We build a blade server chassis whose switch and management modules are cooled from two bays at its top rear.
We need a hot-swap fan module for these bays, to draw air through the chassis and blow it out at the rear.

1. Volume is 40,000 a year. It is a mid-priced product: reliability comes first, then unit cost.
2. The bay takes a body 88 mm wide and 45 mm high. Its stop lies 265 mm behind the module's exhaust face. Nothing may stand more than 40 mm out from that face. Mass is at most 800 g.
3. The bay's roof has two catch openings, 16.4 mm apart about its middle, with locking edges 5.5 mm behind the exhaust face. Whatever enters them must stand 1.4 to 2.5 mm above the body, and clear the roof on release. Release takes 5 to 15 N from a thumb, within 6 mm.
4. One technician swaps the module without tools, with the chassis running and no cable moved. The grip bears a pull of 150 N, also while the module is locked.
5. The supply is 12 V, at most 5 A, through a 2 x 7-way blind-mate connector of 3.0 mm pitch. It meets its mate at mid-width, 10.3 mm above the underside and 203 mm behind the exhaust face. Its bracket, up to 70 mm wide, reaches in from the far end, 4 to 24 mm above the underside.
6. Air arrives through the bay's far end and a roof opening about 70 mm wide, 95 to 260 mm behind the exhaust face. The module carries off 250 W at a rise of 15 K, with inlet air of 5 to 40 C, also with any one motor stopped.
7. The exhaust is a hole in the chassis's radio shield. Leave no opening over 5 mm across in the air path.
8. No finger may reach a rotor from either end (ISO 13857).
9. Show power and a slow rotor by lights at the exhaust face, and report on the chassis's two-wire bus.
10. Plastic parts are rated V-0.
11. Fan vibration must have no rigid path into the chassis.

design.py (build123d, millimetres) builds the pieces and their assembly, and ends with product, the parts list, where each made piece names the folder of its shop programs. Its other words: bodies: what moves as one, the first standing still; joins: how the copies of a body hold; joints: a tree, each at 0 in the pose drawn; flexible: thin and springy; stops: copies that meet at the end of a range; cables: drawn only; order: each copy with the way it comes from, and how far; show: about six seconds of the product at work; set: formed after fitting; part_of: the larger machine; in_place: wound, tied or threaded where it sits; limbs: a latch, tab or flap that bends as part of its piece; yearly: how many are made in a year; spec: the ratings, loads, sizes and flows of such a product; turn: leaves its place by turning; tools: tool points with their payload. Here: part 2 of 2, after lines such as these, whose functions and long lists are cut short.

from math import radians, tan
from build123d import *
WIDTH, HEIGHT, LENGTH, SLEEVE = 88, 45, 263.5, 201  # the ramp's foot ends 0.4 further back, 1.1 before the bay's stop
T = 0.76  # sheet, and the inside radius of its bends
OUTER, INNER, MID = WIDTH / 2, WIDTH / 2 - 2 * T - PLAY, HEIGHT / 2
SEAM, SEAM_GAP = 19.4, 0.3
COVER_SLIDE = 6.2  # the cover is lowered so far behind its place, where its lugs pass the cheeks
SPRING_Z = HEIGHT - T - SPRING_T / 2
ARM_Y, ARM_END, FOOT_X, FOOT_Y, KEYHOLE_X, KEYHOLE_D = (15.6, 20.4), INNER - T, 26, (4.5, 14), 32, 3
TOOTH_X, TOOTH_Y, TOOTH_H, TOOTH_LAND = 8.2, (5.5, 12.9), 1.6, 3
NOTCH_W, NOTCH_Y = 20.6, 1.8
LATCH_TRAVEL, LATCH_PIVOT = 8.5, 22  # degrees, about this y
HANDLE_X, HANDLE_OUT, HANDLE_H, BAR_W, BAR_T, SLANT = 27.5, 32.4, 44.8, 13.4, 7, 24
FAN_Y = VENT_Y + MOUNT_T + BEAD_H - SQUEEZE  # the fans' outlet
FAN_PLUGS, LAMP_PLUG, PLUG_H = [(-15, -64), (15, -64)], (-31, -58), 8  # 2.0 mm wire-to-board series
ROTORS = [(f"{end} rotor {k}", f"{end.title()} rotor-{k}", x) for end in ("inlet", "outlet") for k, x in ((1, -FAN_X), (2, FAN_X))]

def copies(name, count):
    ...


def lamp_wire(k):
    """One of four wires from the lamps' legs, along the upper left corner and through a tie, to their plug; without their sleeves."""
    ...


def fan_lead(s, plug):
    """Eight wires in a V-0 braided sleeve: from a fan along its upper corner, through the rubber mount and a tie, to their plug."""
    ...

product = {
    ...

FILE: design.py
    "joins": [
        ["Release tab-1", "Latch spring-1", "stake"], ["Lamp bezel-1", "Tray-1", "stake"],
        ["Insulating film-1", "Tray-1", "glue"],
        ["Honeycomb-1", "Vent frame-1", "glue"], ["Shield gasket-1", "Vent frame-1", "glue"],  # both conductive
        *[[tie, "Tray-1", "tie"] for tie in copies("Cable tie", 2)],
        *[[bush, "Tray-1", "stake"] for bush in copies("Rivet bush", 6)],
        *[[guide, "Header body-1", "press"] for guide in copies("Header guide", 2)],  # as the header is sold
        *[[part, "Control board-1", "solder"] for part in ("Header contacts-1", "Lamp connector-1", *copies("Fan connector", 2))],
    ],
    "joints": [{"name": body, "type": "hinge", "on": "module", "moves": body, "at": [x, FAN_Y, MID], "axis": [0, -1, 0]} for body, copy, x in ROTORS],
    "limbs": [{"name": "latch", "of": "Latch spring-1", "box": [[-OUTER, -20, -10], [FOOT_X - 1, SEAM + 2, 10]], "at": [FOOT_X - 1, LATCH_PIVOT, SPRING_Z], "axis": [1, 0, 0],
               "range": [0, LATCH_TRAVEL], "with": ["Release tab-1"]}],
    "stops": [{"joint": "latch", "at": LATCH_TRAVEL, "between": ["latch", "Tray-1"]}],  # the tongue lands on the post
    "cables": [*[lamp_wire(k) for k in range(4)], *[fan_lead(s, plug) for s, plug in zip((-1, 1), FAN_PLUGS)]],
    "order": [
        {"put": ["Tray-1"]},
        {"put": copies("Rivet bush", 6)[:4], "from": [0, 0, 1], "travel": 50},
        {"put": copies("Rivet bush", 6)[4:], "path": [[0, 30, 0], [0, 0, 50]]},
        {"put": ["Latch spring-1"], "turn": {"at": [0, NOTCH_Y, HEIGHT - T], "axis": [-1, 0, 0], "angle": 35},  # its tongue is threaded over the post
         "path": [[0, 2, -1.4], [0, 1.2, -0.2], [0, 8.6, -0.1], [0, 4.1, -2.9], [0, 25, 0], [0, 0, 40]]},
        {"put": copies("Latch rivet", 2), "from": [0, 0, 1], "travel": 10},
        *[{"put": [f"Wall rivet-{k}"], "from": [s, 0, 0], "travel": 10} for k, s in ((1, -1), (2, 1))],
        {"put": ["Release tab-1"], "from": [0, 0, 1], "travel": 15},
        {"group": "lamps", "steps": [{"put": ["Lamp bezel-1"]}, {"put": ["Green lamp-1", "Yellow lamp-1"], "from": [0, 1, 0], "travel": 10}]},
        {"put": ["@lamps"], "from": [0, -1, 0], "travel": 10},  # the plug goes through the grille, the wires down their slot
        {"put": ["Handle-1"], "from": [0, -1, 0], "travel": 20},
        *[{"put": copies(name, 2), "from": [0, -1, 0], "travel": 40} for name in ("Handle washer", "Handle screw")],
        {"put": ["Insulating film-1"], "from": [0, 0, 1], "travel": 50},
        {"group": "board", "steps": [
            {"put": ["Control board-1"]},
            {"put": ["Lamp connector-1", *copies("Fan connector", 2)], "from": [0, 0, 1], "travel": 10},
            {"put": ["Header body-1", "Header contacts-1", *copies("Header guide", 2)], "from": [0, 0, 1], "travel": 10}]},
        {"put": ["@board"], "from": [0, 0, 1], "travel": 50},
        {"put": copies("Board screw", 4), "from": [0, 0, 1], "travel": 50},
        {"group": "fans", "steps": [
            {"put": ["Fan mount-1"]},
            *[{"put": [f"Fan frame-{k}", f"Inlet rotor-{k}", f"Outlet rotor-{k}"], "from": [0, 1, 0], "travel": 20} for k in (1, 2)],
            {"put": ["Fan mount-2"], "from": [0, 1, 0], "travel": 20}]},
        {"group": "vent", "steps": [
            {"put": ["Vent frame-1"]},
            {"put": ["Honeycomb-1"], "from": [0, -1, 0], "travel": 15},
            {"put": ["Shield gasket-1"], "in_place": "wound"}]},
        {"put": ["@vent"], "path": [[0, 4, 0], [0, 0, 50]]},
        {"put": ["Inlet guard-1"], "from": [0, 0, 1], "travel": 50},
        {"put": ["@fans"], "from": [0, 0, 1], "travel": 50},
        {"put": copies("Cable tie", 2), "in_place": "tied"},  # all leads are laid in from above, in sight
        {"put": ["Cover-1"], "path": [[0, COVER_SLIDE, 0], [0, 0, 50]]},
        {"put": ["Air ramp-1"], "from": [0, 1, 0], "travel": 40},
        *[{"put": [f"Wall rivet-{k + 4}", f"Wall rivet-{k + 2}", f"Guard rivet-{k}", f"Ramp rivet-{k}"], "from": [s, 0, 0], "travel": 10} for k, s in ((1, -1), (2, 1))],
    ],
    "show": [
        {"move": {"latch": LATCH_TRAVEL}, "seconds": 0.8},
        {"move": {"latch": 0}, "seconds": 0.6},
        {"light": True, "seconds": 0.6},
        {"move": {body: 1440 if "inlet" in body else -1100 for body, copy, x in ROTORS}, "seconds": 4, "steady": True},
    ],
    "spec": {
        "size": [WIDTH, LENGTH + HANDLE_OUT, HEIGHT + TOOTH_H], "grams": 710, "volts": 12, "watts": 53,
        "mates": [["Fan frame-1", "fan 40"]],
        "swap": {"pull": [0, -1, 0], "grip": "Handle-1", "release": "latch", "tools": False},
        # also with any one motor out: each is to get its own fuse on the board, and the other rotor in its bore keeps air from running back
        "air": {"in": [0, 1, 0], "watts": 250, "rise": 15, "inlet": 40},
        "loads": [{"on": "Handle-1", "newtons": 150, "way": [0, -1, 0], "at": [HANDLE_X, -HANDLE_OUT, MID]}],
    },
}
